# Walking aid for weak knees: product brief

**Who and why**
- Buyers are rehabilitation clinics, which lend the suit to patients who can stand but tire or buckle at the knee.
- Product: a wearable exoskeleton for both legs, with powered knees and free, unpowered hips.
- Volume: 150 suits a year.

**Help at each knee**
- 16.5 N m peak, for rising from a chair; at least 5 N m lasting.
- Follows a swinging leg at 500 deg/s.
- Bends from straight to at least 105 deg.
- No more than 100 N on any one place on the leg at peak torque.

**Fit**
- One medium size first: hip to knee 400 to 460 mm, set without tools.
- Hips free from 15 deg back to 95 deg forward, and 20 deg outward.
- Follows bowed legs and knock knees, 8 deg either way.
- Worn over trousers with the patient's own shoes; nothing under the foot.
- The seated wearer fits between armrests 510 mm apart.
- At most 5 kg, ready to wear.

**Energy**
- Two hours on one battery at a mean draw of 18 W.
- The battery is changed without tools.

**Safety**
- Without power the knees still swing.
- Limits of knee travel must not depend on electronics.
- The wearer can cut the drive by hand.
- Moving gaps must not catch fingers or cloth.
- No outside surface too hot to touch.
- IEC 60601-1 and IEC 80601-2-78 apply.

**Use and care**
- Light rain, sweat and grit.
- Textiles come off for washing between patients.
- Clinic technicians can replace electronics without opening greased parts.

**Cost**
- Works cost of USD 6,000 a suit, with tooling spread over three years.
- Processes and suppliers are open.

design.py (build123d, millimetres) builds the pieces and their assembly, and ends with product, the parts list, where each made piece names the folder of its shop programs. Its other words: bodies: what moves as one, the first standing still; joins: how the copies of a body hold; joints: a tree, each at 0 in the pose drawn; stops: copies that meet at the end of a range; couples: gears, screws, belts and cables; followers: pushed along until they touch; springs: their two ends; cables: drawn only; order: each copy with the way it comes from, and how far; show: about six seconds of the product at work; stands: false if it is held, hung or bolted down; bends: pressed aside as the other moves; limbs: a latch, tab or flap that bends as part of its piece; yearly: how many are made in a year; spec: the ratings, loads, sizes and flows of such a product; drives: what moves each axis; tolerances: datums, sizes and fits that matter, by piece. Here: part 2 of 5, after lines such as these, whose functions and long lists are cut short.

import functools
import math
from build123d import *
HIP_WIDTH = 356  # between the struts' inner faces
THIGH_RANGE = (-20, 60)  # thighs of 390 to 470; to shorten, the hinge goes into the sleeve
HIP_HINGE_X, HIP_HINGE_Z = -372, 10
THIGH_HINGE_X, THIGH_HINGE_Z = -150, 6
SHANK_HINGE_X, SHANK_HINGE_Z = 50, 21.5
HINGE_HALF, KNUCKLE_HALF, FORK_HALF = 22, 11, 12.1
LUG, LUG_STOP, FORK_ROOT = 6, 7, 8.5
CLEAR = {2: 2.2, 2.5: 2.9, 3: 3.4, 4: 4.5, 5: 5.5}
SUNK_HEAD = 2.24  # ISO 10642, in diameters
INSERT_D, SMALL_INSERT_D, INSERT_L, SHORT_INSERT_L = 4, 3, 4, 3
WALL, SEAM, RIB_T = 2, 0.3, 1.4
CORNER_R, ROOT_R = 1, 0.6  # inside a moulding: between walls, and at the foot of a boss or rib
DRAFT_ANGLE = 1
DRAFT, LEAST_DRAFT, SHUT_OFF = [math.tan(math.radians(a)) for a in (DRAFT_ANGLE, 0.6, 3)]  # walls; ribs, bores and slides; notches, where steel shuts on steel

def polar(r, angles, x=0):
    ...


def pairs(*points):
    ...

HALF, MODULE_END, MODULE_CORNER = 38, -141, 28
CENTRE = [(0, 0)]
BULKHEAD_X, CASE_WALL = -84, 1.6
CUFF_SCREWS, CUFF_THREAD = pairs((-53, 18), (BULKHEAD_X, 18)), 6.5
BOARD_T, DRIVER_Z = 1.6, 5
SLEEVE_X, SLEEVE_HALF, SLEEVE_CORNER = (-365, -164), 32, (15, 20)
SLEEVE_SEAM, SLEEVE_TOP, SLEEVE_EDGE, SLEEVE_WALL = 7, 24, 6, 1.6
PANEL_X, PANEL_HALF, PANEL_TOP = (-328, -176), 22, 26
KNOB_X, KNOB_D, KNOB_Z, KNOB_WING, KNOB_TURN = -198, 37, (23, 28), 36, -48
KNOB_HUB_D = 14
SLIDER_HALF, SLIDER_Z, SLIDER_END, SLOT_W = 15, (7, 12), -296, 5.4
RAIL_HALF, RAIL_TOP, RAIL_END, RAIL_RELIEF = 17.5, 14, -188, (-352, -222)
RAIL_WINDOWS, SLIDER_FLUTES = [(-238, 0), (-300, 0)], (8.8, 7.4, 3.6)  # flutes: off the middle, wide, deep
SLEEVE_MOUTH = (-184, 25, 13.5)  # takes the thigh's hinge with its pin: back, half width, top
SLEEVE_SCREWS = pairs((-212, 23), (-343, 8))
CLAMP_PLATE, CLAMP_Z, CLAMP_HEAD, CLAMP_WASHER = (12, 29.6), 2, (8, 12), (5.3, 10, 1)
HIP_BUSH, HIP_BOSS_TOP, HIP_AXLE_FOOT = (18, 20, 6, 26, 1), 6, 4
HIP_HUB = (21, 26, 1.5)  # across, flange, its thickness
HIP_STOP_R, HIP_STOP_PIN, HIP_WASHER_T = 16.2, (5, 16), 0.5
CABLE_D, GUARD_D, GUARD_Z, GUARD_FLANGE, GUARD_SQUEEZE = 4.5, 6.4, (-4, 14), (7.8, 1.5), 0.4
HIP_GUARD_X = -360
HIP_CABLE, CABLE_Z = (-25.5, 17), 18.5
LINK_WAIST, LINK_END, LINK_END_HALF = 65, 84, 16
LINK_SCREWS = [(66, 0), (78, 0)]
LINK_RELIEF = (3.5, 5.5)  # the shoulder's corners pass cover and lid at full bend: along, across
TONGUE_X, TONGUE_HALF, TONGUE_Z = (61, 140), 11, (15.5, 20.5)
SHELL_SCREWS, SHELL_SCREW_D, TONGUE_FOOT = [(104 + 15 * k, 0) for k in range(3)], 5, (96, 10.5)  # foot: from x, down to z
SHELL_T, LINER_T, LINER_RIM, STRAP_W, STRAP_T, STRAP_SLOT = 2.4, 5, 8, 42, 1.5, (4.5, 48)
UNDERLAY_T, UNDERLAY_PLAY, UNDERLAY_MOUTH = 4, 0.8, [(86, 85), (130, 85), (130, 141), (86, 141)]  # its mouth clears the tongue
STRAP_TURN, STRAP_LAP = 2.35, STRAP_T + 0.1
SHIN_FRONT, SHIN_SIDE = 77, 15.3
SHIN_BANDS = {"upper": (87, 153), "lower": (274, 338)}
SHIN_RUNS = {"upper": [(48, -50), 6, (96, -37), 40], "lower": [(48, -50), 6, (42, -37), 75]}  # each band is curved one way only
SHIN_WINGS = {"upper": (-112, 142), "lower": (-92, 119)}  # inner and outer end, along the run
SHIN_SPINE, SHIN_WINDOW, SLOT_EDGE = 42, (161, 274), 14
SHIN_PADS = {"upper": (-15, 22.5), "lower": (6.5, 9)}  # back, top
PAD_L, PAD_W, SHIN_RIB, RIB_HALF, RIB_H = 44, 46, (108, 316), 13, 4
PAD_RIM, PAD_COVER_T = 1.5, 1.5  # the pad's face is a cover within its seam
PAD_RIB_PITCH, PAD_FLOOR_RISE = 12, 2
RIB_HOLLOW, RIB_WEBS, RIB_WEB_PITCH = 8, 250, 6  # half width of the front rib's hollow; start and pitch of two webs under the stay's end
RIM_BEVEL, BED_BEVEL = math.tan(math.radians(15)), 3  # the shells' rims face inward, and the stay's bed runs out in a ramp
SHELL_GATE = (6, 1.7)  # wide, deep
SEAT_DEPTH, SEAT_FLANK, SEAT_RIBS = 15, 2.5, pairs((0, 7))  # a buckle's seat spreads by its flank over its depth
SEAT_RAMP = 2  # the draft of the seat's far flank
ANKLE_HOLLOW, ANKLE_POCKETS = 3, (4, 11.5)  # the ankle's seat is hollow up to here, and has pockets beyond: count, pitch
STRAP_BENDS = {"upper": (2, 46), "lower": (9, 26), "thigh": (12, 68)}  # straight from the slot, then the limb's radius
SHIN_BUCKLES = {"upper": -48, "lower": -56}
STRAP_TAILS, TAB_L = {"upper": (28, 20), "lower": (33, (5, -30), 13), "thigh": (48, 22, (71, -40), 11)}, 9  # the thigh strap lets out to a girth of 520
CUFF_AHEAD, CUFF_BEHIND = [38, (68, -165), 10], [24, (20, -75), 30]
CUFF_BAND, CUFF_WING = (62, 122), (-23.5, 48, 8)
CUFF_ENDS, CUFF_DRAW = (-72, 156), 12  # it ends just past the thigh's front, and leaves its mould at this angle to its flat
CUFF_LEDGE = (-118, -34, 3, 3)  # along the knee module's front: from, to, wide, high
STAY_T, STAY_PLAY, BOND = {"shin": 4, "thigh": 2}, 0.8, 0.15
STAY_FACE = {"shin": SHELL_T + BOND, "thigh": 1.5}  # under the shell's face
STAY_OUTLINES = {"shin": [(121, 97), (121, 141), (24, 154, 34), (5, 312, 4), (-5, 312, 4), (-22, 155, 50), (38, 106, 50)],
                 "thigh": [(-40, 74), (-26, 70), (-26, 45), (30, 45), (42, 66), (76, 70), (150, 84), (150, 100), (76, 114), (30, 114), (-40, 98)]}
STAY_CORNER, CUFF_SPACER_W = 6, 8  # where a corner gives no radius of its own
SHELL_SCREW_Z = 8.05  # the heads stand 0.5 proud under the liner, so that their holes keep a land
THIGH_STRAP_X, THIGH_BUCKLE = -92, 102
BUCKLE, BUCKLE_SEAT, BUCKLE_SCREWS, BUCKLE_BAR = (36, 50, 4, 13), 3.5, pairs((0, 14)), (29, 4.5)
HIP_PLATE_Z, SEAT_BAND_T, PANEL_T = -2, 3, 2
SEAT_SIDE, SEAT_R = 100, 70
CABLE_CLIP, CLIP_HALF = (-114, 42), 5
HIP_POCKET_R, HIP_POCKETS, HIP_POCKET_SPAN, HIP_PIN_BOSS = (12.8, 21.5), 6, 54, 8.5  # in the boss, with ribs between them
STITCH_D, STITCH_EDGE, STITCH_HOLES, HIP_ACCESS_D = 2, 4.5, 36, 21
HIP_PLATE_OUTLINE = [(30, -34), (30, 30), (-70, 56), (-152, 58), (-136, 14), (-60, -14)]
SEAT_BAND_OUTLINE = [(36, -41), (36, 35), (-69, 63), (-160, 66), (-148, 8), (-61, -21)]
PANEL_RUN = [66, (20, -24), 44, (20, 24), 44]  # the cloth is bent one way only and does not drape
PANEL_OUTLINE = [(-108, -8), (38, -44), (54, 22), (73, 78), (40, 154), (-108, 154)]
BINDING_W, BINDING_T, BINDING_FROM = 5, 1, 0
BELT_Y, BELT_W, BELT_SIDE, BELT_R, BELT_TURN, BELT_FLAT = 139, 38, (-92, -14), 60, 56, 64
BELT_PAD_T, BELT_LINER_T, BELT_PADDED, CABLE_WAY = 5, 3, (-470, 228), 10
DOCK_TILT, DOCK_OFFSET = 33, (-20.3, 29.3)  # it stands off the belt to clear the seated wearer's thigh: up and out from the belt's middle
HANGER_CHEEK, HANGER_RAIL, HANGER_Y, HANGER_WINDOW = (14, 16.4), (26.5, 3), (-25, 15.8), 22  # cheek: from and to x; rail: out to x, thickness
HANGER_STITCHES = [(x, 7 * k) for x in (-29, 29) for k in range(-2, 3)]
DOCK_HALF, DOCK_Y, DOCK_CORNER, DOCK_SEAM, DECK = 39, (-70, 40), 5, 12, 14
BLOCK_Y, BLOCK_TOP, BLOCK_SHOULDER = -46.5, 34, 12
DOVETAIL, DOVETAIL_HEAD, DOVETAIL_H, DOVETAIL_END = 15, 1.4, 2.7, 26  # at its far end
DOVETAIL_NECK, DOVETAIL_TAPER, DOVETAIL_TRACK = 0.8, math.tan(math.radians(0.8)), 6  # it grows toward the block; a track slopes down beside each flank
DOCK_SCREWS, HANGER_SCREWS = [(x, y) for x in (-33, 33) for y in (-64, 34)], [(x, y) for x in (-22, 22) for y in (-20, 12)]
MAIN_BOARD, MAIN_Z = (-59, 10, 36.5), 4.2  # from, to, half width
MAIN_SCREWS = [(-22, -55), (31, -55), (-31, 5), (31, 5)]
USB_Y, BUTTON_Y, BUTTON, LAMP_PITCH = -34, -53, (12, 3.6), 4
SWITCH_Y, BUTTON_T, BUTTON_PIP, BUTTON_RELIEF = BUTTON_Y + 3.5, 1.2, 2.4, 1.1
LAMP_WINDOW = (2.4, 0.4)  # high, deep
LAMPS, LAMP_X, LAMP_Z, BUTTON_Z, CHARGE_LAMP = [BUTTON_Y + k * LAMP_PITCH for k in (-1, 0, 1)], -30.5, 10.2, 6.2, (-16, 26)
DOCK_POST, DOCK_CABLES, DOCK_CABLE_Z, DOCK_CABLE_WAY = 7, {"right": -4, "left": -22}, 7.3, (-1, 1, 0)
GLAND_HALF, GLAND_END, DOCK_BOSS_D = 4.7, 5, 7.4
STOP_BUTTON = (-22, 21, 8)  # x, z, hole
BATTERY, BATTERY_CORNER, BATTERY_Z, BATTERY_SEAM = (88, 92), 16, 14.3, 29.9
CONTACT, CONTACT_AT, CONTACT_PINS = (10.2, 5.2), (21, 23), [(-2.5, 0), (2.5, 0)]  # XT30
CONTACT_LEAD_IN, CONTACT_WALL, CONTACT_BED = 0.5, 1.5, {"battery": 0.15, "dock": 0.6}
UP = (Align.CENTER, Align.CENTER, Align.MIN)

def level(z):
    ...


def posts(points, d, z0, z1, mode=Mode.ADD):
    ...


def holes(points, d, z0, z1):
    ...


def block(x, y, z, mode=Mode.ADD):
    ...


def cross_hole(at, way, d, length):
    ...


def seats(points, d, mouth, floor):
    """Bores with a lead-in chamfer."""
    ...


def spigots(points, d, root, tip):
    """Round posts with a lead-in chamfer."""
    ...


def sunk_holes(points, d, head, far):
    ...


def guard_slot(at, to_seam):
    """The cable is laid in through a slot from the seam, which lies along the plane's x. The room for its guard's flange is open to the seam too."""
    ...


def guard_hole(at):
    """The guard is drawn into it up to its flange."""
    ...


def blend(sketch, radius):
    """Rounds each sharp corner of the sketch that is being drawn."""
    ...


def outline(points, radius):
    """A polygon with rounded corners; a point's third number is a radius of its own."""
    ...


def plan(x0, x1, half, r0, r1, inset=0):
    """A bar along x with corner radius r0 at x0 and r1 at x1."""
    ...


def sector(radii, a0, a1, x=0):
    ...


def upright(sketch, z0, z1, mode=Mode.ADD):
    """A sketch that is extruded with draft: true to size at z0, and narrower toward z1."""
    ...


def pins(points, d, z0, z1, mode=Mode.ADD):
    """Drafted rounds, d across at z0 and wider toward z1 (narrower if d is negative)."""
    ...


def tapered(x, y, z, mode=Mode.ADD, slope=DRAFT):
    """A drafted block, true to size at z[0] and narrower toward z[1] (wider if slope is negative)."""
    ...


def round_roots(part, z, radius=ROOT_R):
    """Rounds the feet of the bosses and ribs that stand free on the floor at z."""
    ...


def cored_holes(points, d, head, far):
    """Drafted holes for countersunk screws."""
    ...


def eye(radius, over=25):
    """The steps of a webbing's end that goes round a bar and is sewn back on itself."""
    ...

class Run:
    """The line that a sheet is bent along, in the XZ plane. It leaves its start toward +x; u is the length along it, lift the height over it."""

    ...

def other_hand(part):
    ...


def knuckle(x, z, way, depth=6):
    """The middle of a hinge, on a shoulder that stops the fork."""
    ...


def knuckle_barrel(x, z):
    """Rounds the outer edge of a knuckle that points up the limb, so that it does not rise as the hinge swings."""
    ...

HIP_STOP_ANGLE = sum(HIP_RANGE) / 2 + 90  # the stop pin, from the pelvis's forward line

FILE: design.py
def make_thigh_rail():
    root, low = HIP_HINGE_X + LUG_STOP, HIP_HINGE_Z - LUG
    with BuildPart() as p:
        with BuildSketch(level(low)) as s:
            with Locations(((root + RAIL_END) / 2, 0)):
                Rectangle(RAIL_END - root, 2 * RAIL_HALF)
            with Locations((root + 3, 0)):
                Rectangle(6, 2 * HINGE_HALF)
            with Locations((SLEEVE_SCREWS[0][0], 0)):
                SlotCenterToCenter(2 * SLEEVE_SCREWS[0][1], 8, rotation=90)
            fillet([v for v in s.vertices() if abs(abs(v.Y) - RAIL_HALF) < 0.01 and v.X < RAIL_END - 1], 3.5)
        extrude(amount=RAIL_TOP - low)
        knuckle(HIP_HINGE_X, HIP_HINGE_Z, -1)
        knuckle_barrel(HIP_HINGE_X, HIP_HINGE_Z)
        block(RAIL_RELIEF, (-RAIL_HALF, RAIL_HALF), (low, SLIDER_Z[0]), Mode.SUBTRACT)
        extrude(plan(root + 8, RAIL_END + 10, SLIDER_HALF + 0.06, 5.5, 5.5), SLIDER_Z[1], dir=(0, 0, 1), mode=Mode.SUBTRACT)
        with BuildSketch():
            with Locations(*RAIL_WINDOWS):
                SlotOverall(54, 20)
        extrude(amount=RAIL_TOP, mode=Mode.SUBTRACT)
        holes([(KNOB_X, 0)], CLEAR[5], low, RAIL_TOP)
        holes([(KNOB_X, 0)], CLAMP_WASHER[1] + 1, RAIL_TOP - CLAMP_WASHER[2], RAIL_TOP)
        holes(SLEEVE_SCREWS, CLEAR[3], low, RAIL_TOP)
    return p.part


def make_thigh_slider():
    root = THIGH_HINGE_X - LUG_STOP
    with BuildPart() as p:
        with BuildSketch(level(SLIDER_Z[0])) as s:
            add(plan(SLIDER_END, root, SLIDER_HALF, 4, 1))
            with Locations((root - 3, 0)):
                Rectangle(6, 2 * HINGE_HALF)
            fillet([v for v in s.vertices() if abs(v.X - root + 6) < 0.01 and abs(v.Y) < RAIL_HALF], 3.5)
            with Locations((KNOB_X - sum(THIGH_RANGE) / 2, 0)):
                SlotOverall(THIGH_RANGE[1] - THIGH_RANGE[0] + 5, SLOT_W, mode=Mode.SUBTRACT)  # its ends stop on the clamp screw
        extrude(amount=SLIDER_Z[1] - SLIDER_Z[0])
        off, wide, deep = SLIDER_FLUTES
        with BuildSketch(level(SLIDER_Z[0])):
            with Locations(*pairs(((SLIDER_END + root) / 2 - 3, off))):
                SlotOverall(root - SLIDER_END - 12, wide)
        extrude(amount=deep, mode=Mode.SUBTRACT)
        knuckle(THIGH_HINGE_X, THIGH_HINGE_Z, 1)
    return p.part


def make_clamp_plate():
    with BuildPart() as p:
        with BuildSketch():
            RectangleRounded(*CLAMP_PLATE, 1)
        extrude(amount=SLIDER_Z[0] - CLAMP_Z)
        holes(CENTRE, 5, 0, SLIDER_Z[0])
    return p.part


def make_clamp_screw():
    """Its tall head spreads the hand's torque in the knob."""
    with BuildPart() as p:
        with BuildSketch(level(RAIL_TOP)):
            RegularPolygon(CLAMP_HEAD[0] / 2, 6, major_radius=False)
        extrude(amount=CLAMP_HEAD[1])
        spigots(CENTRE, 5, RAIL_TOP, CLAMP_Z)
    return p.part


def sleeve_form(inset=0):
    with BuildPart(mode=Mode.PRIVATE) as p:
        for z in (SLEEVE_TOP - inset, inset):
            upright(plan(*SLEEVE_X, SLEEVE_HALF, *SLEEVE_CORNER, inset), SLEEVE_SEAM, z)
        fillet(p.edges().group_by(Axis.Z)[-1], SLEEVE_EDGE - inset)
        (fillet if inset else chamfer)(p.edges().group_by(Axis.Z)[0], 2)
    return p.part


def sleeve_mouths():
    """The openings for the hinges at both ends, widest at the seam."""
    half, (back, mouth, top), beyond = HINGE_HALF + 2 * SEAM, SLEEVE_MOUTH, 4
    with BuildPart(mode=Mode.PRIVATE) as p:
        for hip_end, knee_end in ((HIP_HINGE_Z - LUG - SEAM, -1), (HIP_HINGE_Z + LUG + SEAM, top)):
            tapered((SLEEVE_X[0] - beyond, SLEEVE_X[0] + 6.5), (-half, half), (SLEEVE_SEAM, hip_end), slope=0.8 * SHUT_OFF)
            tapered((back - SEAM, SLEEVE_X[1]), (-mouth - SEAM, mouth + SEAM), (SLEEVE_SEAM, knee_end), slope=SHUT_OFF)
            tapered((SLEEVE_X[1] - 6.5, SLEEVE_X[1] + beyond), (-SLEEVE_HALF, SLEEVE_HALF), (SLEEVE_SEAM, knee_end), slope=SHUT_OFF)  # blunts the mouth's lips
    return p.part


@functools.cache
def sleeve():
    """The sleeve's wall, before it is parted."""
    with BuildPart() as p:
        add(sleeve_form())
        add([sleeve_form(SLEEVE_WALL), sleeve_mouths()], mode=Mode.SUBTRACT)
    return p.part


def make_inner_sleeve():
    with BuildPart() as p:
        add(sleeve())
        split(bisect_by=level(SLEEVE_SEAM - SEAM), keep=Keep.BOTTOM)
        pins(SLEEVE_SCREWS[:2], 9, HIP_HINGE_Z - LUG, SLEEVE_WALL)
        pins(SLEEVE_SCREWS[2:], 7.4, SLIDER_Z[1], SLEEVE_WALL)
        nest = CLAMP_PLATE[0] / 2 + SEAM  # two ribs keep the clamp plate when the knob is loose
        for side in (1, -1):
            tapered((KNOB_X + side * nest, KNOB_X + side * (nest + RIB_T)), (-12, 12), (SLEEVE_WALL, SLIDER_Z[0] - 1))
        round_roots(p, SLEEVE_WALL)
        cored_holes(SLEEVE_SCREWS, 3, 0, RAIL_TOP)
        holes([(KNOB_X, 0)], 8, SLEEVE_WALL - 0.4, CLAMP_Z)
    return p.part


HIP_GUARD_AT = Plane((HIP_GUARD_X, *HIP_CABLE), x_dir=(0, 0, -1), z_dir=(-1, 0, 0)).location


def sleeve_cable_ways():
    """A notch in front of the guard at the hip, and one at the other end, where the cable pays out and the module's guard goes in."""
    half = GUARD_D / 2 + SEAM
    with BuildPart(mode=Mode.PRIVATE) as p:
        tapered((SLEEVE_X[1] - 7, SLEEVE_X[1] + 2), (-half, half), (CABLE_Z + half, SLEEVE_SEAM), slope=-SHUT_OFF)
        fillet(p.edges().filter_by(Axis.X).group_by(Axis.Z)[-1], half)
        tapered((SLEEVE_X[0] - 2, HIP_GUARD_X + 1), (-SLEEVE_HALF, -HINGE_HALF + SEAM), (HIP_CABLE[1] + half, SLEEVE_SEAM), slope=-SHUT_OFF)
    return p.part


@functools.cache
def outer_sleeve_moulding():
    with BuildPart() as p:
        add(sleeve())
        split(bisect_by=level(SLEEVE_SEAM))
        loft([level(z) * plan(*PANEL_X, PANEL_HALF, PANEL_HALF, PANEL_HALF, inset) for z, inset in ((SLEEVE_TOP, -1.5), (PANEL_TOP, 1.5))])
        hollow = plan(PANEL_X[0], KNOB_X - PANEL_HALF, PANEL_HALF, PANEL_HALF, 4, SLEEVE_WALL)
        extrude(level(RAIL_TOP) * hollow, PANEL_TOP - SLEEVE_WALL - RAIL_TOP, dir=(0, 0, 1), mode=Mode.SUBTRACT)
        posts([(KNOB_X, 0)], KNOB_D + 5, KNOB_Z[0] - 1.8, SLEEVE_TOP - 1)
        pins([(KNOB_X, 0)], KNOB_D + 1.5, KNOB_Z[0] - 0.4, PANEL_TOP, Mode.SUBTRACT)
        holes([(KNOB_X, 0)], KNOB_HUB_D + 1, RAIL_TOP, PANEL_TOP)
        pins(SLEEVE_SCREWS, 8, RAIL_TOP, SLEEVE_TOP - 1.5)
        holes(SLEEVE_SCREWS, INSERT_D, RAIL_TOP, RAIL_TOP + INSERT_L)
        pins(SLEEVE_SCREWS, -INSERT_D, RAIL_TOP + INSERT_L, SLEEVE_TOP - SLEEVE_WALL, Mode.SUBTRACT)
        with BuildPart():  # the wall that the cable guard's flange bears on
            tapered((HIP_GUARD_X + 1, HIP_GUARD_X - GUARD_Z[0]), (-SLEEVE_HALF, HIP_CABLE[0] + 5), (SLEEVE_SEAM, SLEEVE_TOP), slope=-LEAST_DRAFT)
            add(sleeve_form(SLEEVE_WALL / 2), mode=Mode.INTERSECT)
        add(sleeve_cable_ways(), mode=Mode.SUBTRACT)
        guard_slot(HIP_GUARD_AT, HIP_CABLE[1])
    return p.part


@functools.cache
def make_right_outer_sleeve():
    with BuildPart() as p:
        add(outer_sleeve_moulding())
        guard_hole(HIP_GUARD_AT)
    return p.part


def make_left_outer_sleeve():
    return other_hand(make_right_outer_sleeve())


def make_knob():
    foot, ceiling = RAIL_TOP + 0.4, RAIL_TOP + CLAMP_HEAD[1] + 0.2
    with BuildPart() as p:
        pins(CENTRE, -KNOB_D, *KNOB_Z)
        fillet(p.edges().group_by(Axis.Z)[-1], 1.5)
        with BuildSketch(level(KNOB_Z[1])):
            SlotOverall(KNOB_D - 5, 10)
        with BuildSketch(level(KNOB_WING)):
            SlotOverall(KNOB_D - 8, 5)
        loft()
        fillet(p.edges().group_by(Axis.Z)[-1], 1.5)
        round_roots(p, KNOB_Z[1], CORNER_R)
        pins(CENTRE, KNOB_HUB_D, foot, ceiling)
        with BuildPart(mode=Mode.SUBTRACT) as hollow:  # disc and wing are hollow
            pins(CENTRE, 2 * WALL - KNOB_D, KNOB_Z[0], ceiling)
            fillet(hollow.edges().group_by(Axis.Z)[-1], CORNER_R)
            with BuildSketch(level(ceiling)):
                SlotOverall(KNOB_D - 8.5, 6.8)
            with BuildSketch(level(KNOB_WING - WALL)):
                SlotOverall(KNOB_D - 11, 2.2)
            loft()
            fillet(hollow.edges().group_by(Axis.Z)[-1], CORNER_R)
            with BuildPart(mode=Mode.SUBTRACT):  # the hub's wall runs on up through the wing
                pins(CENTRE, KNOB_HUB_D, foot, KNOB_WING)
                pins(CENTRE, SEAM - CLAMP_HEAD[0], ceiling, KNOB_WING, Mode.SUBTRACT)
        with BuildSketch(level(foot)):
            RegularPolygon(CLAMP_HEAD[0] / 2 + 0.15, 6, major_radius=False)
        extrude(amount=ceiling - foot, taper=0.55 * DRAFT_ANGLE, mode=Mode.SUBTRACT)
        holes([(0, -12)], 2.5, KNOB_Z[1] - 0.6, KNOB_Z[1])
    return p.part


# ======== Shank link
def make_shank_link():
    low, top = SHANK_HINGE_Z - LUG, SHANK_HINGE_Z + LUG
    with BuildPart() as p:
        knuckle(SHANK_HINGE_X, SHANK_HINGE_Z, -1, LINK_WAIST - SHANK_HINGE_X - LUG_STOP)
        knuckle_barrel(SHANK_HINGE_X, SHANK_HINGE_Z)
        with BuildSketch(level(low)):
            with Locations((SHANK_HINGE_X + LUG_STOP, -HINGE_HALF)):
                Polygon((0, 0), (LINK_RELIEF[0], 0), (0, LINK_RELIEF[1]), align=None)
            mirror(about=Plane.XZ)
        extrude(amount=2 * LUG, mode=Mode.SUBTRACT)
        with BuildSketch(level(low)):
            with BuildLine():
                for side in (1, -1):
                    RadiusArc((LINK_WAIST, side * HINGE_HALF), (LINK_END, side * LINK_END_HALF), -side * 45)
                Line(*pairs((LINK_WAIST, HINGE_HALF)))
                Line(*pairs((LINK_END, LINK_END_HALF)))
            make_face()
        extrude(amount=2 * LUG)
        extrude(plan(TONGUE_X[0] - 0.3, TONGUE_X[1], TONGUE_HALF + 0.04, 3.5, 3.5), TONGUE_Z[1], dir=(0, 0, 1), mode=Mode.SUBTRACT)  # keys the tongue
        holes(LINK_SCREWS, CLEAR[3], low, top)
        holes(LINK_SCREWS, 6, top - 3, top)
    return p.part


def tongue_blank():
    with BuildPart() as p:
        extrude(level(TONGUE_Z[0]) * plan(*TONGUE_X, TONGUE_HALF, 4, 4), TONGUE_Z[1] - TONGUE_Z[0], dir=(0, 0, 1))
        extrude(level(TONGUE_FOOT[1]) * plan(TONGUE_FOOT[0], TONGUE_X[1], TONGUE_HALF, 4, 4), TONGUE_Z[0] - TONGUE_FOOT[1], dir=(0, 0, 1))
        holes(LINK_SCREWS, 3, *TONGUE_Z)
        holes(SHELL_SCREWS, SHELL_SCREW_D, TONGUE_FOOT[1], TONGUE_Z[1])
    return p.part


@functools.cache
def make_right_shank_tongue():
    """Its foot goes through the shell and is hollowed to the stay's curve, so that the screws clamp metal on metal."""
    with BuildPart() as p:
        add(tongue_blank())
        add(SHIN_AT * SHIN["upper"].band(*SHIN_BANDS["upper"], (-20, -STAY_FACE["shin"])), mode=Mode.SUBTRACT)
    return p.part


def make_left_shank_tongue():
    return other_hand(make_right_shank_tongue())


# ======== Cuffs, liners and straps
SHELL, LINER, STRAP = (-SHELL_T, 0), (-SHELL_T - LINER_T, -SHELL_T), (-STRAP_T / 2, STRAP_T / 2)
UNDERLAY = (-STAY_FACE["shin"] - UNDERLAY_T, -STAY_FACE["shin"])
SHIN_LINER = (UNDERLAY[0] - LINER_T, UNDERLAY[0])
SHIN = {band: Run(steps, steps) for band, steps in SHIN_RUNS.items()}
SHIN_MIDDLE = SHIN_SIDE - SHIN["upper"].at(-SHIN_WINGS["upper"][0]).X
SHIN_AT = Plane((0, SHIN_FRONT, SHIN_MIDDLE), x_dir=(0, 0, 1), z_dir=(0, 1, 0)).location
BAND_X = {band: sum(ends) / 2 for band, ends in SHIN_BANDS.items()}
CUFF = Run(CUFF_AHEAD, CUFF_BEHIND)
CUFF_AT = Rot(0, 0, 90)
SHIN_BUCKLE_AT = {band: SHIN[band].plane(u, 0, BUCKLE_SEAT).location * Rot(0, 0, 180) for band, u in SHIN_BUCKLES.items()}
THIGH_BUCKLE_AT = CUFF.plane(THIGH_BUCKLE, 0, BUCKLE_SEAT).location
BAND_AT = {band: SHIN_AT * Pos(0, x, 0) for band, x in BAND_X.items()} | {"thigh": CUFF_AT * Pos(0, -THIGH_STRAP_X, 0)}
SLOT_AT = {band: BAND_AT[band] * run.plane(SHIN_WINGS[band][1] - SLOT_EDGE).location for band, run in SHIN.items()} | {"thigh": BAND_AT["thigh"] * CUFF.plane(CUFF_ENDS[0] + SLOT_EDGE).location}
PAD_AT = {band: Pos(BAND_X[band], back, top) * Rot(0, 0, 90) for band, (back, top) in SHIN_PADS.items()}
SHIN_GATE = SHIN_AT * Pos(0, SHIN_BANDS["upper"][0], 0) * Rot(180, 0, 90)
CUFF_GATE = CUFF_AT * CUFF.plane(CUFF_AHEAD[0] + CUFF_AHEAD[1][0] * math.radians(CUFF_DRAW), CUFF_BAND[1]).location * Rot(180, 0, -90)
SHIN_PULL, CUFF_PULL = Vector(0, 1, 0), Vector(0, 0, 1).rotate(Axis.X, -CUFF_DRAW)


def shin_flat(rim=0):
    """Two bands and the spine between them. The liner stands out by rim, and ends short of the strap slots."""
    sides = []
    for k, way in ((1, 1), (0, -1)):
        upper, lower = [SHIN_WINGS[band][k] + (0 if not rim else -SLOT_EDGE - 4 if k else -rim) for band in SHIN_BANDS]
        (a, b), (c, d), spine = SHIN_BANDS["upper"], SHIN_BANDS["lower"], way * (SHIN_SPINE + 0.7 * rim)
        sides += [(upper, a - rim), (upper, b + rim), (spine, SHIN_WINDOW[0] + rim), (spine, SHIN_WINDOW[1] - rim), (lower, c - rim), (lower, d + rim / 2)][::way]
    return outline(sides, 12)


def shin_wrap(flat, lifts, bevel=0):
    cut = Plane((0, sum(SHIN_WINDOW) / 2, 0), z_dir=(0, 1, 0))
    return SHIN["upper"].wrap(flat, lifts, bevel).split(cut, Keep.BOTTOM) + SHIN["lower"].wrap(flat, lifts, bevel).split(cut, Keep.TOP)


def stay_flat(which, play=0):
    wire = outline(STAY_OUTLINES[which], STAY_CORNER).wire()
    return Face(wire.offset_2d(play) if play else wire)


def stay_lifts(which):
    return -STAY_FACE[which] - STAY_T[which], -STAY_FACE[which]


def stay_bed():
    """The thigh stay's bed runs out through the cuff's end."""
    corners = STAY_OUTLINES["thigh"]
    tip = corners.index(max(corners))
    corners = corners[:tip] + [(CUFF_ENDS[1] + 2 * STAY_CORNER, y) for _, y in corners[tip - 1:tip + 1]] + corners[tip:]
    return CUFF.wrap(Face(outline(corners, STAY_CORNER).wire().offset_2d(STAY_PLAY)), (-SHELL_T - 0.05, BOND - STAY_FACE["thigh"]), -BED_BEVEL)


def buckle_seat(at, pull=None, wall=0, reach=BUCKLE[0] / 2):
    """A flat pad under a buckle, with its flanks running into the shell. With the mould's pull, its far flank is a ramp that the strap hides. With a wall, this is its hollow."""
    flank = SEAT_FLANK / SEAT_DEPTH
    ramp = math.tan(math.radians(pull.get_angle(at.z_axis.direction) + SEAT_RAMP)) - flank if pull else 0
    with BuildPart(mode=Mode.PRIVATE) as p:
        loft([level(-wall - drop) * plan(-BUCKLE[0] / 2, reach + wall / 2 + ramp * drop, BUCKLE[1] / 2, 6, 6, wall - flank * drop) for drop in (SEAT_DEPTH, 0)])
        if wall:  # two bars for the inserts, and two ribs for the liner to lie on
            with Locations(*BUCKLE_SCREWS):
                tapered((-BUCKLE[0], BUCKLE[0]), (-INSERT_D, INSERT_D), (-INSERT_L - BOND, 0), Mode.SUBTRACT, -SHUT_OFF)
            with Locations(*SEAT_RIBS):
                tapered((-BUCKLE[0], BUCKLE[0]), (-RIB_T / 2, RIB_T / 2), (-SEAT_DEPTH, 0), Mode.SUBTRACT, -1.2 * DRAFT)
    return at * p.part


def strap_slot(which, through):
    width, length = STRAP_SLOT
    at = Plane((SLOT_AT[which] * Pos(0, 0, -SHELL_T / 2)).position, x_dir=(1, 0, 0), z_dir=through)
    extrude(at * plan(-length / 2, length / 2, width / 2, width / 2, width / 2), SHELL_T, both=True, mode=Mode.SUBTRACT)


def insert_holes(*buckles):
    with Locations(*buckles):
        holes(BUCKLE_SCREWS, INSERT_D, -INSERT_L - 1.2, 0)


def gate_land(at):
    """The rim is square where the gate is cut off."""
    half = SHELL_GATE[0] / 2 + SEAM
    with Locations(at):
        block((-1, -0.05), (-half, half), (SEAM / 2, SHELL_GATE[1] + SEAM))


def pad_plan(inset=0, drop=0):
    """A raised pad's outline, at drop under its top."""
    return plan(-drop / 6, PAD_L + drop / 2, PAD_W / 2 + drop / 4, 8 + drop / 6, 20 + drop / 4, inset)


def pad_form(band, inset=0):
    return PAD_AT[band] * Solid.make_loft([(level(-drop) * pad_plan(inset, drop)).wire() for drop in (24, 0)])


def pad_floor(band, lift):
    """The band's flat end runs on as the pad's floor, a little upward; under this the pad is hollow."""
    return Plane(BAND_AT[band] * SHIN[band].plane(SHIN[band].legs[-1][0], 0, lift).location * Rot(0, PAD_FLOOR_RISE, 0))


def pad_hollow(band):
    return pad_form(band, SHELL_T).split(pad_floor(band, -SHELL_T - 0.05), Keep.BOTTOM)


def make_pad_cover():
    with BuildPart() as p:
        extrude(pad_plan(PAD_RIM + SEAM), PAD_COVER_T, dir=(0, 0, -1))
    return p.part


def ankle_hollow():
    return buckle_seat(BAND_AT["lower"] * SHIN_BUCKLE_AT["lower"], SHIN_PULL, SHELL_T, ANKLE_HOLLOW)

@functools.cache
def shin_moulding():
    calf, ankle = [BAND_AT[band] * SHIN_BUCKLE_AT[band] for band in SHIN]
    spine, (count, pitch), top = SHIN_AT * Rot(0, 0, 90), ANKLE_POCKETS, SHIN_PADS["upper"][1]
    with BuildPart() as p:
        add(SHIN_AT * shin_wrap(shin_flat(), SHELL, RIM_BEVEL))
        for band, seat in zip(SHIN, (buckle_seat(calf, SHIN_PULL), buckle_seat(ankle))):
            with BuildPart():  # the raised pad outside, the buckle's seat inside
                add([pad_form(band), seat])
                add(BAND_AT[band] * SHIN[band].band(-50, 50, (-35, -SHELL_T / 2)), mode=Mode.SUBTRACT)
            with BuildPart(mode=Mode.PRIVATE) as pocket:  # the pad's cover lies on three ribs
                upright(pad_plan(PAD_RIM), 0, -SEAT_DEPTH)
                with GridLocations(0, PAD_RIB_PITCH, 1, 3):
                    tapered((0, PAD_L), (-RIB_T / 2, RIB_T / 2), (-PAD_COVER_T, -SEAT_DEPTH), Mode.SUBTRACT, -LEAST_DRAFT)
            add((PAD_AT[band] * pocket.solid()).split(pad_floor(band, WALL - SHELL_T)), mode=Mode.SUBTRACT)
            with BuildPart(mode=Mode.SUBTRACT):  # stay and underlay lie on two ribs
                add(pad_hollow(band))
                with Locations(Plane.ZX * Pos(0, BAND_X[band])), GridLocations(0, PAD_RIB_PITCH, 1, 2):
                    tapered((-PAD_L, PAD_L), (-RIB_T / 2, RIB_T / 2), (SHIN_PADS[band][0] + PAD_L / 4, SHIN_FRONT), Mode.SUBTRACT, -LEAST_DRAFT)
            strap_slot(band, (0, 0, 1))
        add([buckle_seat(calf, SHIN_PULL, SHELL_T), ankle_hollow()], mode=Mode.SUBTRACT)
        with Locations(BAND_AT["lower"] * SHIN["lower"].plane(SHIN_WINGS["lower"][0], 0, SEAM).location), GridLocations(0, pitch, 1, count):  # under the buckle
            tapered((0, BUCKLE[1]), ((RIB_T - pitch) / 2, (pitch - RIB_T) / 2), (SEAT_DEPTH / 2, 0), Mode.SUBTRACT)
        with BuildPart() as rib:
            loft([spine * Pos(0, 0, z) * plan(*SHIN_RIB, RIB_HALF, RIB_HALF, RIB_HALF, inset) for z, inset in ((-2.8, -2), (RIB_H, 5))])
            fillet(rib.edges().group_by(Axis.Y)[-1], 5)
            add(SHIN_AT * SHIN["upper"].band(0, 2 * SHIN_RIB[1], (-35, -SHELL_T / 2)), mode=Mode.SUBTRACT)
        with BuildPart(mode=Mode.PRIVATE) as hollow:
            upright(plan(*SHIN_RIB, RIB_HALF, RIB_HALF, RIB_HALF, RIB_HALF - RIB_HOLLOW), -RIB_H, RIB_H - SHELL_T)
            fillet(hollow.edges().group_by(Axis.Z)[-1], RIB_T)
            with GridLocations(0, RIB_WEB_PITCH, 1, 2):
                tapered((RIB_WEBS, SHIN_RIB[1]), (-RIB_T / 2, RIB_T / 2), (RIB_H, -RIB_H), Mode.SUBTRACT, LEAST_DRAFT)
        add(spine * hollow.part, mode=Mode.SUBTRACT)
        gate_land(SHIN_GATE)
        upright(plan(*TONGUE_X, TONGUE_HALF, 4, 4, -1.5 * SEAM), top, TONGUE_Z[0] - SEAM, Mode.SUBTRACT)  # the tongue's pocket, and the window for its foot
        upright(plan(TONGUE_FOOT[0], TONGUE_X[1], TONGUE_HALF, 4, 4, -1.5 * SEAM), top, TONGUE_FOOT[1], Mode.SUBTRACT)
    return p.part


@functools.cache
def make_right_shin_shell():
    with BuildPart() as p:
        add(shin_moulding())
        insert_holes(*[BAND_AT[band] * SHIN_BUCKLE_AT[band] for band in SHIN])
    return p.part


def make_left_shin_shell():
    return other_hand(make_right_shin_shell())


@functools.cache
def make_right_shin_stay():
    """Carries the knee's torque from the tongue round the shin and down to the ankle band."""
    with BuildPart() as p:
        add(SHIN["upper"].wrap(stay_flat("shin"), stay_lifts("shin")))
        with Locations(SHIN_AT.inverse()):
            holes(SHELL_SCREWS, CLEAR[SHELL_SCREW_D], 0, SHIN_SIDE)
            head = SUNK_HEAD * SHELL_SCREW_D / 2
            with Locations(*[(x, y, SHELL_SCREW_Z - 1) for x, y in SHELL_SCREWS]):
                Cone(head + 1, head - 3, 4, align=UP, mode=Mode.SUBTRACT)
    return p.part


def make_left_shin_stay():
    return other_hand(make_right_shin_stay())


def underlay_window():
    with BuildSketch(mode=Mode.PRIVATE) as s:
        add([stay_flat("shin", UNDERLAY_PLAY), outline(UNDERLAY_MOUTH, 2)])
    return s.sketch


@functools.cache
def make_right_shin_underlay():
    """Firm closed-cell foam, cut out round the stay and flush with it, so that the liner lies on an even bed and each band bears with its whole width."""
    with BuildPart() as p:
        add(shin_wrap(shin_flat(LINER_RIM), UNDERLAY))
        add(SHIN["upper"].wrap(underlay_window(), (UNDERLAY[0] - 1, UNDERLAY[1] + 1)), mode=Mode.SUBTRACT)
    return p.part


def make_left_shin_underlay():
    return other_hand(make_right_shin_underlay())


@functools.cache
def make_right_shin_liner():
    with BuildPart() as p:
        add(shin_wrap(shin_flat(LINER_RIM), SHIN_LINER))
    return p.part


def make_left_shin_liner():
    return other_hand(make_right_shin_liner())


def cuff_flat(rim=0):
    """A band over the thigh, and a wing that lies behind the knee module."""
    (near, far), (back, front, tip) = CUFF_BAND, CUFF_WING
    start, end = CUFF_ENDS[0] + (SLOT_EDGE + 4 if rim else 0), CUFF_ENDS[1] + rim
    with BuildSketch(mode=Mode.PRIVATE) as s:
        Polygon((start, near - rim), (back - rim, near - rim), (back - rim, tip - rim), (front + rim - 2, tip - rim), (front + rim + 3, near + 10 - rim),
                (THIGH_BUCKLE - 12, near - rim), (end, near - rim), (end, far + rim), (start, far + rim), align=None)
        fillet(s.vertices().group_by(Axis.Y)[0], 28 + rim / 2)
        blend(s, 11)
    return s.sketch


CUFF_SPACERS, CUFF_PITCH = pairs(((CUFF_SCREWS[0][0] + BULKHEAD_X) / 2, CUFF_SCREWS[0][1])), CUFF_SCREWS[0][0] - BULKHEAD_X


def spacer_plan(play=0):
    end, half = (CUFF_PITCH + CUFF_SPACER_W) / 2, CUFF_SPACER_W / 2
    return plan(-end, end, half, half, half, -play)


def make_cuff_spacer():
    """Lies in a window of the cuff, so that its screws clamp the stay to the gear case through metal."""
    with BuildPart() as p:
        extrude(spacer_plan(), STAY_FACE["thigh"], dir=(0, 0, 1))
        holes(polar(CUFF_PITCH / 2, (0, 180)), CLEAR[3] + 0.2, 0, STAY_FACE["thigh"])
    return p.part


@functools.cache
def cuff_moulding():
    here, (start, end, wide, high) = BAND_AT["thigh"], CUFF_LEDGE
    with BuildPart() as p:
        add(CUFF_AT * CUFF.wrap(cuff_flat(), SHELL, RIM_BEVEL))
        with Locations(*[here * CUFF.plane(u).location for u in CUFF_ENDS]):
            Box(1.2, CUFF_BAND[1], 1.2, rotation=(0, 45, 0), mode=Mode.SUBTRACT)  # the ends are chamfered where the strap runs over them
        with BuildPart():
            add(buckle_seat(here * THIGH_BUCKLE_AT, CUFF_PULL))
            add(here * CUFF.band(-50, 50, (-18, -SHELL_T / 2)), mode=Mode.SUBTRACT)
        add(buckle_seat(here * THIGH_BUCKLE_AT, CUFF_PULL, SHELL_T), mode=Mode.SUBTRACT)
        gate_land(CUFF_GATE)
        add(CUFF_AT * stay_bed(), mode=Mode.SUBTRACT)
        for at in CUFF_SPACERS:
            extrude(Pos(*at, -STAY_FACE["thigh"] / 2) * spacer_plan(SEAM + BOND), SHELL_T, dir=CUFF_PULL, both=True, mode=Mode.SUBTRACT)
        with BuildPart(mode=Mode.PRIVATE) as ledge:
            upright(plan(start, end, wide / 2, wide / 2, wide / 2), -0.8, high)
        add(Pos(0, HALF + 2 * SEAM + wide / 2) * Rot(-CUFF_DRAW, 0, 0) * ledge.part)
    return p.part


@functools.cache
def make_right_thigh_cuff():
    with BuildPart() as p:
        add(cuff_moulding())
        strap_slot("thigh", SLOT_AT["thigh"].z_axis.direction)
        insert_holes(BAND_AT["thigh"] * THIGH_BUCKLE_AT)
    return p.part


def make_left_thigh_cuff():
    return other_hand(make_right_thigh_cuff())


@functools.cache
def make_right_thigh_stay():
    """Carries the push on the front of the thigh to the knee module."""
    with BuildPart() as p:
        add(CUFF.wrap(stay_flat("thigh"), stay_lifts("thigh")))
        with Locations(CUFF_AT.inverse()):
            sunk_holes(CUFF_SCREWS, 3, stay_lifts("thigh")[0], 0)
    return p.part


def make_left_thigh_stay():
    return other_hand(make_right_thigh_stay())


@functools.cache
def make_right_thigh_liner():
    with BuildPart() as p:
        add(CUFF.wrap(cuff_flat(LINER_RIM), LINER))
    return p.part


def make_left_thigh_liner():
    return other_hand(make_right_thigh_liner())


def strap_run(shell, end, lead, radius, buckle, tail, further=None):
    """From its tail through the shell's slot, round the limb and through the buckle's loop."""
    way = math.copysign(1, end)
    bar = shell.plane(end - way * (SLOT_EDGE - STRAP_SLOT[0] / 2), 0, -SHELL_T / 2)
    limb = bar.from_local_coords((way * lead, 0, -STRAP_TURN - radius))
    further = further or (Vector(-limb.X - 5, 0, limb.Z), -way * radius)
    loop = (buckle * Pos(BUCKLE_BAR[0], 0, BUCKLE_BAR[1])).position
    return Run.round(tail, (limb, way * (radius + STRAP_LAP)), (shell.at(end, 0, -SHELL_T / 2), way * STRAP_TURN), (bar.origin, way * STRAP_TURN),
                     (limb, -way * radius), further, (loop, way * STRAP_TURN))


STRAPS = {band: strap_run(SHIN[band], SHIN_WINGS[band][1], *STRAP_BENDS[band], SHIN_BUCKLE_AT[band], STRAP_TAILS[band]) for band in SHIN}
STRAPS["thigh"] = strap_run(CUFF, CUFF_ENDS[0], *STRAP_BENDS["thigh"], THIGH_BUCKLE_AT, STRAP_TAILS["thigh"], (CUFF.at(CUFF_AHEAD[0], 0, -CUFF_AHEAD[1][0]), CUFF_AHEAD[1][0] + 0.85))


def make_strap(which):
    with BuildPart() as p:
        add(STRAPS[which].band(-STRAP_W / 2, STRAP_W / 2, STRAP))
    return p.part


def make_strap_tab():
    with BuildPart() as p:
        extrude(plan(0, TAB_L, STRAP_W / 2, 2, 1), STRAP_T, dir=(0, 0, 1))
    return p.part


# ======== Hip wrap and belt
SEAT_BACK = HIP_WIDTH + 2 * HIP_PLATE_Z - 2 * SEAT_R
SEAT = Run([45], [SEAT_SIDE, (SEAT_R, -90), SEAT_BACK, (SEAT_R, -90), SEAT_SIDE + 45], (0, HIP_PLATE_Z))
PANEL = Run(PANEL_RUN, [50], (0, HIP_PLATE_Z - SEAT_BAND_T))
SEAT_BAND, CLOTH = (-SEAT_BAND_T, 0), (-PANEL_T, 0)
BELT_Z = PANEL.at(PANEL.ends[1]).Z - PANEL_T - STRAP_T / 2
WAIST = HIP_WIDTH + 2 * BELT_Z
BELT_CORNER = [BELT_SIDE[1] - BELT_SIDE[0], (BELT_R, -BELT_TURN), BELT_FLAT, (BELT_R, BELT_TURN - 90)]
BELT_FRONT = (corner := Run(BELT_CORNER, start=(BELT_SIDE[0], BELT_Z))).at(corner.ends[1])
BELT_BUCKLE = (63, 43.5, 8.5, 4)  # length, width, thickness, bar and slot
BELT_END = [BELT_FRONT.Z + HIP_WIDTH / 2 - BELT_BUCKLE[0] / 2 + BELT_BUCKLE[3] / 2, *eye(BELT_BUCKLE[3] / 2 + 0.85)]
BELT_TAIL = [(BELT_END[1][0], -21.5), (BELT_R + STRAP_LAP, 86.5 - BELT_TURN), BELT_FLAT + 0.3, (BELT_R + STRAP_LAP, 32)]  # the left end folds back on hook and loop: this size of wrap fits waists of 750 to 950
BELT_ROUND = [(SEAT_R, -90), WAIST - 2 * SEAT_R, (SEAT_R, -90)]
BELT = Run(BELT_CORNER + BELT_END, BELT_ROUND + BELT_CORNER + BELT_END[:-2] + BELT_TAIL, (BELT_SIDE[0], BELT_Z))
PADDING = Run(BELT_CORNER, BELT_ROUND + BELT_CORNER, (BELT_SIDE[0], BELT_Z))
BELT_PAD = (STRAP[0] - BELT_PAD_T, STRAP[0])
BELT_LINER = (BELT_PAD[0] - BELT_LINER_T, BELT_PAD[0])
BELT_EDGE, WAY_EDGE = BELT_W / 2, CABLE_WAY / 2
BELT_FLATS = {"upper": [(99, BELT_EDGE), (BELT_PADDED[0], BELT_EDGE), (BELT_PADDED[0], -BELT_EDGE), (-360, -BELT_EDGE), (-360, WAY_EDGE), (82, WAY_EDGE)],
              "front": [(BELT_PADDED[1], BELT_EDGE), (131, BELT_EDGE), (110, -WAY_EDGE), (-7, -WAY_EDGE), (-19, -BELT_EDGE), (BELT_PADDED[1], -BELT_EDGE)],
              "back": [(-32, -WAY_EDGE), (-344, -WAY_EDGE), (-344, -BELT_EDGE), (-32, -BELT_EDGE)],
              "liner": [(BELT_PADDED[1], BELT_EDGE), (BELT_PADDED[0], BELT_EDGE), (BELT_PADDED[0], -BELT_EDGE), (BELT_PADDED[1], -BELT_EDGE)]}
DOCK_U = BELT_CORNER[0] + BELT_R * math.radians(BELT_TURN) + BELT_FLAT / 2
HANGER_AT = BELT.plane(DOCK_U, BELT_Y, STRAP_T / 2).location
DOCK_ON_HANGER = Pos(0, *DOCK_OFFSET) * Rot(-DOCK_TILT, 0, 0)
DOCK_AT = HANGER_AT * DOCK_ON_HANGER


def hip_plate_flat():
    return outline(HIP_PLATE_OUTLINE, 20)


def stitches():
    seam = hip_plate_flat().wire().offset_2d(-STITCH_EDGE).positions([k / STITCH_HOLES for k in range(STITCH_HOLES)])
    return [SEAT.plane(stitch.X, stitch.Y).location for stitch in seam if stitch.length > HINGE_HALF + 8]


CLIP_AT = SEAT.at(*CABLE_CLIP, SHELL_T + CABLE_D / 2 + 0.5)


def clip_window():
    """The plate is open under the clip's lips."""
    half = (CABLE_D + SEAM) / 2
    with BuildPart(mode=Mode.PRIVATE) as p, Locations(CLIP_AT):
        tapered((-half, half), (-CLIP_HALF - SEAM, CLIP_HALF + SEAM), (0, -2 * CABLE_D), slope=-SHUT_OFF)
    return p.part


@functools.cache
def hip_plate_moulding():
    with BuildPart() as p:
        add(SEAT.wrap(hip_plate_flat(), (0, SHELL_T)))
        with Locations((0, 0, HIP_PLATE_Z + SHELL_T)):
            Cone(HINGE_HALF + 4, HINGE_HALF, HIP_BOSS_TOP - HIP_PLATE_Z - SHELL_T, align=UP)
        seats(CENTRE, HIP_BUSH[0] + 0.15, HIP_BOSS_TOP, HIP_AXLE_FOOT)
        pins(CENTRE, -HIP_HUB[0] - 2 * BOND, HIP_PLATE_Z, HIP_AXLE_FOOT + BOND, Mode.SUBTRACT)
        with BuildPart(mode=Mode.PRIVATE) as pocket:  # the boss is cored out, but for the stop pin's seat
            upright(sector(HIP_POCKET_R, -HIP_POCKET_SPAN / 2, HIP_POCKET_SPAN / 2), HIP_PLATE_Z, HIP_BOSS_TOP - SHELL_T)
            fillet(pocket.edges().group_by(Axis.Z)[1], 1.2)
        with PolarLocations(0, HIP_POCKETS, HIP_STOP_ANGLE + 180 / HIP_POCKETS):
            add(pocket.part, mode=Mode.SUBTRACT)
        pins(polar(HIP_STOP_R, [HIP_STOP_ANGLE]), HIP_PIN_BOSS, HIP_PLATE_Z, HIP_AXLE_FOOT)
        holes(CENTRE, HIP_HUB[1] + 2 * BOND, HIP_PLATE_Z, HIP_PLATE_Z + HIP_HUB[2])
        pins(polar(HIP_STOP_R, [HIP_STOP_ANGLE]), -HIP_STOP_PIN[0] - SEAM, HIP_BOSS_TOP, 0.5, Mode.SUBTRACT)
        with BuildPart():  # a clip for the leg's cable
            with Locations(CLIP_AT):
                tapered((-CLIP_HALF, CLIP_HALF), (-CLIP_HALF, CLIP_HALF), (-2 * CABLE_D, CABLE_D / 2 + 0.5))
                cross_hole((0, 0, 0), (0, 1, 0), CABLE_D + SEAM, 2 * CLIP_HALF)
                block((-1.9, 1.9), (-CLIP_HALF, CLIP_HALF), (0, CABLE_D), Mode.SUBTRACT)
            add(SEAT.band(0, 2 * CABLE_CLIP[1], (-2 * CABLE_D, SHELL_T / 2)), mode=Mode.SUBTRACT)
        add(clip_window(), mode=Mode.SUBTRACT)
    return p.part


@functools.cache
def make_right_hip_plate():
    with BuildPart() as p:
        add(hip_plate_moulding())
        with Locations(*stitches()):
            Cylinder(STITCH_D / 2, 3 * SHELL_T, mode=Mode.SUBTRACT)
    return p.part


def make_left_hip_plate():
    return other_hand(make_right_hip_plate())


def seat_band_flat():
    near = [point for point in SEAT_BAND_OUTLINE[4:] + SEAT_BAND_OUTLINE[:4]]
    return outline(near + [(sum(SEAT.ends) - u, y) for u, y in near[::-1]], 22)


def make_seat_band():
    with BuildPart() as p:
        add(SEAT.wrap(seat_band_flat(), SEAT_BAND))
        holes(CENTRE, HIP_ACCESS_D, -HIP_WIDTH, 0)  # for the hip screws
    return p.part


def hip_panel_flat():
    return outline([(up, -forward) for forward, up in PANEL_OUTLINE], 8)


@functools.cache
def make_right_hip_panel():
    with BuildPart() as p:
        add(PANEL.wrap(hip_panel_flat(), CLOTH))
        holes(CENTRE, HIP_ACCESS_D, -HIP_WIDTH, 0)
    return p.part


def make_left_hip_panel():
    return other_hand(make_right_hip_panel())


def binding_flat():
    """A strip along the panel's front and upper edges."""
    panel = hip_panel_flat().face()
    with BuildSketch(mode=Mode.PRIVATE) as s:
        add(panel)
        add(Face(panel.outer_wire().offset_2d(-BINDING_W)), mode=Mode.SUBTRACT)
        with Locations((BINDING_FROM, -PANEL_OUTLINE[0][0] - 2 * BINDING_W)):
            Rectangle(HIP_WIDTH, HIP_WIDTH, align=(Align.MIN, Align.MAX), mode=Mode.INTERSECT)
    return s.sketch


@functools.cache
def make_right_panel_binding():
    with BuildPart() as p:
        add(PANEL.wrap(binding_flat(), (0, BINDING_T)))
    return p.part


def make_left_panel_binding():
    return other_hand(make_right_panel_binding())


def make_waist_belt():
    with BuildPart() as p:
        add(BELT.band(-BELT_W / 2, BELT_W / 2, STRAP))
    return p.part


def belt_flat(which):
    return outline(BELT_FLATS[which], 2)


def make_belt_pad(which):
    """Firm closed-cell foam, thicker than the cables, so that the belt bears beside them and not on them."""
    with BuildPart() as p:
        add(PADDING.wrap(belt_flat(which), BELT_PAD))
    return p.part


def make_belt_liner():
    with BuildPart() as p:
        add(PADDING.wrap(belt_flat("liner"), BELT_LINER))
    return p.part


def hanger_moulding():
    """A stiff bracket. The belt's tension holds its foot flat on the hip, and two cheeks hold the dock at its angle. It is drafted square to the dock."""
    (inner, outer), (wide, thick), deep = HANGER_CHEEK, HANGER_RAIL, BELT_W
    slope = [(DOCK_ON_HANGER * Pos(0, y, z)).position for y, z in ((DOCK_Y[1] - WALL, 0), (HANGER_Y[0], 0), (HANGER_Y[0], -thick))]
    lean = Vector(0, SHELL_T * math.tan(math.radians(DOCK_TILT)), SHELL_T)
    with BuildPart() as p:
        with BuildSketch(Plane.YZ):
            Polygon((lean.Y - BELT_EDGE, SHELL_T), (BELT_EDGE, SHELL_T), *[(at.Y, at.Z) for at in slope], align=None)
        extrude(amount=wide)
        with Locations(DOCK_ON_HANGER):
            tapered((-inner, inner), (DOCK_Y[0], -DOCK_Y[0]), (0, -deep), Mode.SUBTRACT)
            tapered((outer, 2 * wide), (DOCK_Y[0], HANGER_Y[1] + SEAM), (-thick, -deep), Mode.SUBTRACT, -DRAFT)
            tapered((outer, 2 * wide), (HANGER_Y[1], -DOCK_Y[0]), (0, -deep), Mode.SUBTRACT)
            holes(HANGER_SCREWS, CLEAR[3], -thick, 0)
        mirror(about=Plane.YZ)
        with BuildSketch():
            RectangleRounded(BELT_FLAT, BELT_W, 4)
            RectangleRounded(HANGER_WINDOW, HANGER_WINDOW, 4, mode=Mode.SUBTRACT)
        extrude(amount=lean.length, dir=lean.normalized())
    return p.part


def make_dock_hanger():
    with BuildPart() as p:
        add(hanger_moulding())
        holes(HANGER_STITCHES, STITCH_D, 0, SHELL_T)
    return p.part


# ======== Battery and dock
def dock_plan(inset=0):
    return Rot(0, 0, 90) * plan(*DOCK_Y, DOCK_HALF, DOCK_CORNER, DOCK_CORNER, inset)


def battery_plan(inset=0):
    x, y = BATTERY[0] / 2 - inset, BATTERY[1] / 2 - inset
    corner = max(BATTERY_CORNER - inset * 0.6, 7)
    return plan(-x, x, y, corner, corner)


def dovetail(ends, play=0, neck=0):
    """A length of the battery's rail; a neck as wide as its head gives the gate that a lug passes through."""
    wide, knee, run = DOVETAIL + play + DOVETAIL_TAPER * (DOVETAIL_END - ends[0]), DECK + DOVETAIL_NECK - play / 3, Vector(-DOVETAIL_TAPER, 1, 0) * (ends[1] - ends[0])
    with BuildPart(mode=Mode.PRIVATE) as p:
        with BuildSketch(Plane.XZ.offset(-ends[0])):
            Polygon((0, DOCK_SEAM), (wide + neck, DOCK_SEAM), (wide + neck, knee), (wide + DOVETAIL_HEAD, knee + DOVETAIL_HEAD), (wide + DOVETAIL_HEAD, BLOCK_TOP), (0, BLOCK_TOP), align=None)
        extrude(amount=run.length, dir=run.normalized())
        mirror(about=Plane.YZ)
        split(bisect_by=Plane((0, DOVETAIL_END, DECK + DOVETAIL_H + play), z_dir=(0, -LEAST_DRAFT, -1)))
    return p.part


def contact_pocket(which, mouth, depth, root):
    """Holds a half of the connector on all four sides; its floor sets the depth and takes the push. depth runs along y from the mouth, and its walls run on to z = root."""
    (x, z), floor = CONTACT_AT, math.copysign(CONTACT_WALL, depth)
    wide, high = [size / 2 + CONTACT_BED[which] for size in CONTACT]
    tapered((x - wide - CONTACT_WALL, x + wide + CONTACT_WALL), (mouth + floor, mouth + depth + floor), (z + math.copysign(high + CONTACT_WALL, z - root), root), slope=-LEAST_DRAFT)
    with Locations(Plane.ZX * Pos(z, x)):
        tapered((-high, high), (-wide, wide), (mouth + depth, mouth), Mode.SUBTRACT, -LEAST_DRAFT)
        block(*[(1 - size / 2, size / 2 - 1) for size in CONTACT[::-1]], (mouth, mouth + depth + 1.2 * floor), Mode.SUBTRACT)
        if root > z:
            tapered((high + CONTACT_WALL, root - z - WALL / 2), (-wide, wide), (mouth + depth, mouth), Mode.SUBTRACT, -LEAST_DRAFT)


GLANDS = [Plane((x, DOCK_Y[1] - 1, DOCK_CABLE_Z), x_dir=(0, 0, 1), z_dir=DOCK_CABLE_WAY).location for x in DOCK_CABLES.values()]
STOP_BUTTON_AT = Plane((STOP_BUTTON[0], DOCK_Y[0] + DRAFT * (STOP_BUTTON[1] - DOCK_SEAM), STOP_BUTTON[1]), x_dir=(1, 0, 0), z_dir=(0, -1, DRAFT)).location


def button_relief():
    """Thins the power button's tongue from behind. It is open through the floor, and drains what gets in round the tongue."""
    (long, high), back = BUTTON, BUTTON_T - DOCK_HALF
    with BuildPart(mode=Mode.PRIVATE) as p:
        tapered((back, back + BUTTON_RELIEF), (BUTTON_Y - long / 2, BUTTON_Y + long / 2), (BUTTON_Z + high / 2, 0), slope=-SHUT_OFF)
        split(bisect_by=Plane((back, 0, BUTTON_Z + high / 2), z_dir=(1, 0, -LEAST_DRAFT)))
    return p.part


def dock_base_moulding():
    (long, high), side = BUTTON, (-DOCK_HALF, WALL - DOCK_HALF)
    with BuildPart(mode=Mode.PRIVATE) as hollow:
        upright(dock_plan(WALL - DRAFT * (DOCK_SEAM - WALL)), DOCK_SEAM, WALL)
        fillet(hollow.edges().group_by(Axis.Z)[0], CORNER_R)
    with BuildPart() as p:
        upright(dock_plan(), DOCK_SEAM, 0)
        chamfer(p.edges().group_by(Axis.Z)[0], 1.2)
        with Locations(*[gland * Rot(0, 90, 0) * Pos(0, 0, -DOCK_CABLE_Z) for gland in GLANDS]) as glands:
            tapered((-GLAND_END, -GUARD_Z[0]), (-GLAND_HALF, GLAND_HALF), (DOCK_SEAM, 0))
            holes(CENTRE, GUARD_D - 1, 0, RIB_T)
        add(hollow.part, mode=Mode.SUBTRACT)
        with BuildPart():
            with Locations(*glands.locations):
                tapered((-GLAND_END, -GUARD_Z[0] - 0.1), (-GLAND_HALF, GLAND_HALF), (DOCK_SEAM, WALL), slope=-LEAST_DRAFT)
            add(hollow.part, mode=Mode.INTERSECT)
        for gland in GLANDS:
            guard_slot(gland, DOCK_SEAM)
        pins(DOCK_SCREWS, 9.4, DOCK_POST, WALL)
        cored_holes(DOCK_SCREWS, 3, 0, DOCK_POST)
        posts(HANGER_SCREWS, 9, WALL, SHORT_INSERT_L + 0.2)
        posts(MAIN_SCREWS, 7, WALL, MAIN_Z)
        round_roots(p, WALL)
        holes(HANGER_SCREWS, INSERT_D, 0, DOCK_POST)
        holes(MAIN_SCREWS, SMALL_INSERT_D, 0, MAIN_Z)
        with BuildSketch(Plane.YZ.offset(-DOCK_HALF)):
            with Locations((USB_Y, MAIN_Z + BOARD_T + 1.6)):
                RectangleRounded(12.6, 6.8, 2.5)  # USB-C plug body, 12.35 x 6.5
            with Locations((BUTTON_Y + 0.3, BUTTON_Z)):  # the power button is a tongue of the wall
                Rectangle(long + 0.6, high + 1.2)
            with Locations((BUTTON_Y, BUTTON_Z)):
                Rectangle(long, high, mode=Mode.SUBTRACT)
        extrude(amount=WALL, mode=Mode.SUBTRACT)
        add(button_relief(), mode=Mode.SUBTRACT)
        # A pip reaches over the board's edge to the switch, and leaves the tongue four times the switch's travel
        block((side[0] + BUTTON_T / 2, side[1]), (SWITCH_Y - BUTTON_PIP / 2, SWITCH_Y + BUTTON_PIP / 2), (MAIN_Z + BOARD_T + SEAM, BUTTON_Z + high / 2))
        block((side[0], side[0] + LAMP_WINDOW[1]), (BUTTON_Y - long / 2, BUTTON_Y + long / 2), (LAMP_Z - LAMP_WINDOW[0] / 2, LAMP_Z + LAMP_WINDOW[0] / 2), Mode.SUBTRACT)
        for y in LAMPS:
            cross_hole((-DOCK_HALF, y, LAMP_Z), (1, 0, 0), 1.6, 3 * WALL)
    return p.part


def make_dock_base():
    with BuildPart() as p:
        add(dock_base_moulding())
        for gland in GLANDS:
            guard_hole(gland)
    return p.part


def dock_block(inset=0):
    """The raised block at the dock's lower end."""
    with BuildPart(mode=Mode.PRIVATE) as p:
        tapered((inset - DOCK_HALF, DOCK_HALF - inset), (DOCK_Y[0] + inset, BLOCK_Y - inset), (DOCK_SEAM, BLOCK_TOP - inset))
        fillet(p.edges().filter_by(Axis.Y).group_by(Axis.Z)[-1], BLOCK_SHOULDER - inset)
        fillet([e for e in p.faces().sort_by(Axis.Y)[0].edges() if e.center().Z > DECK], DOCK_CORNER - inset)
    return p.part
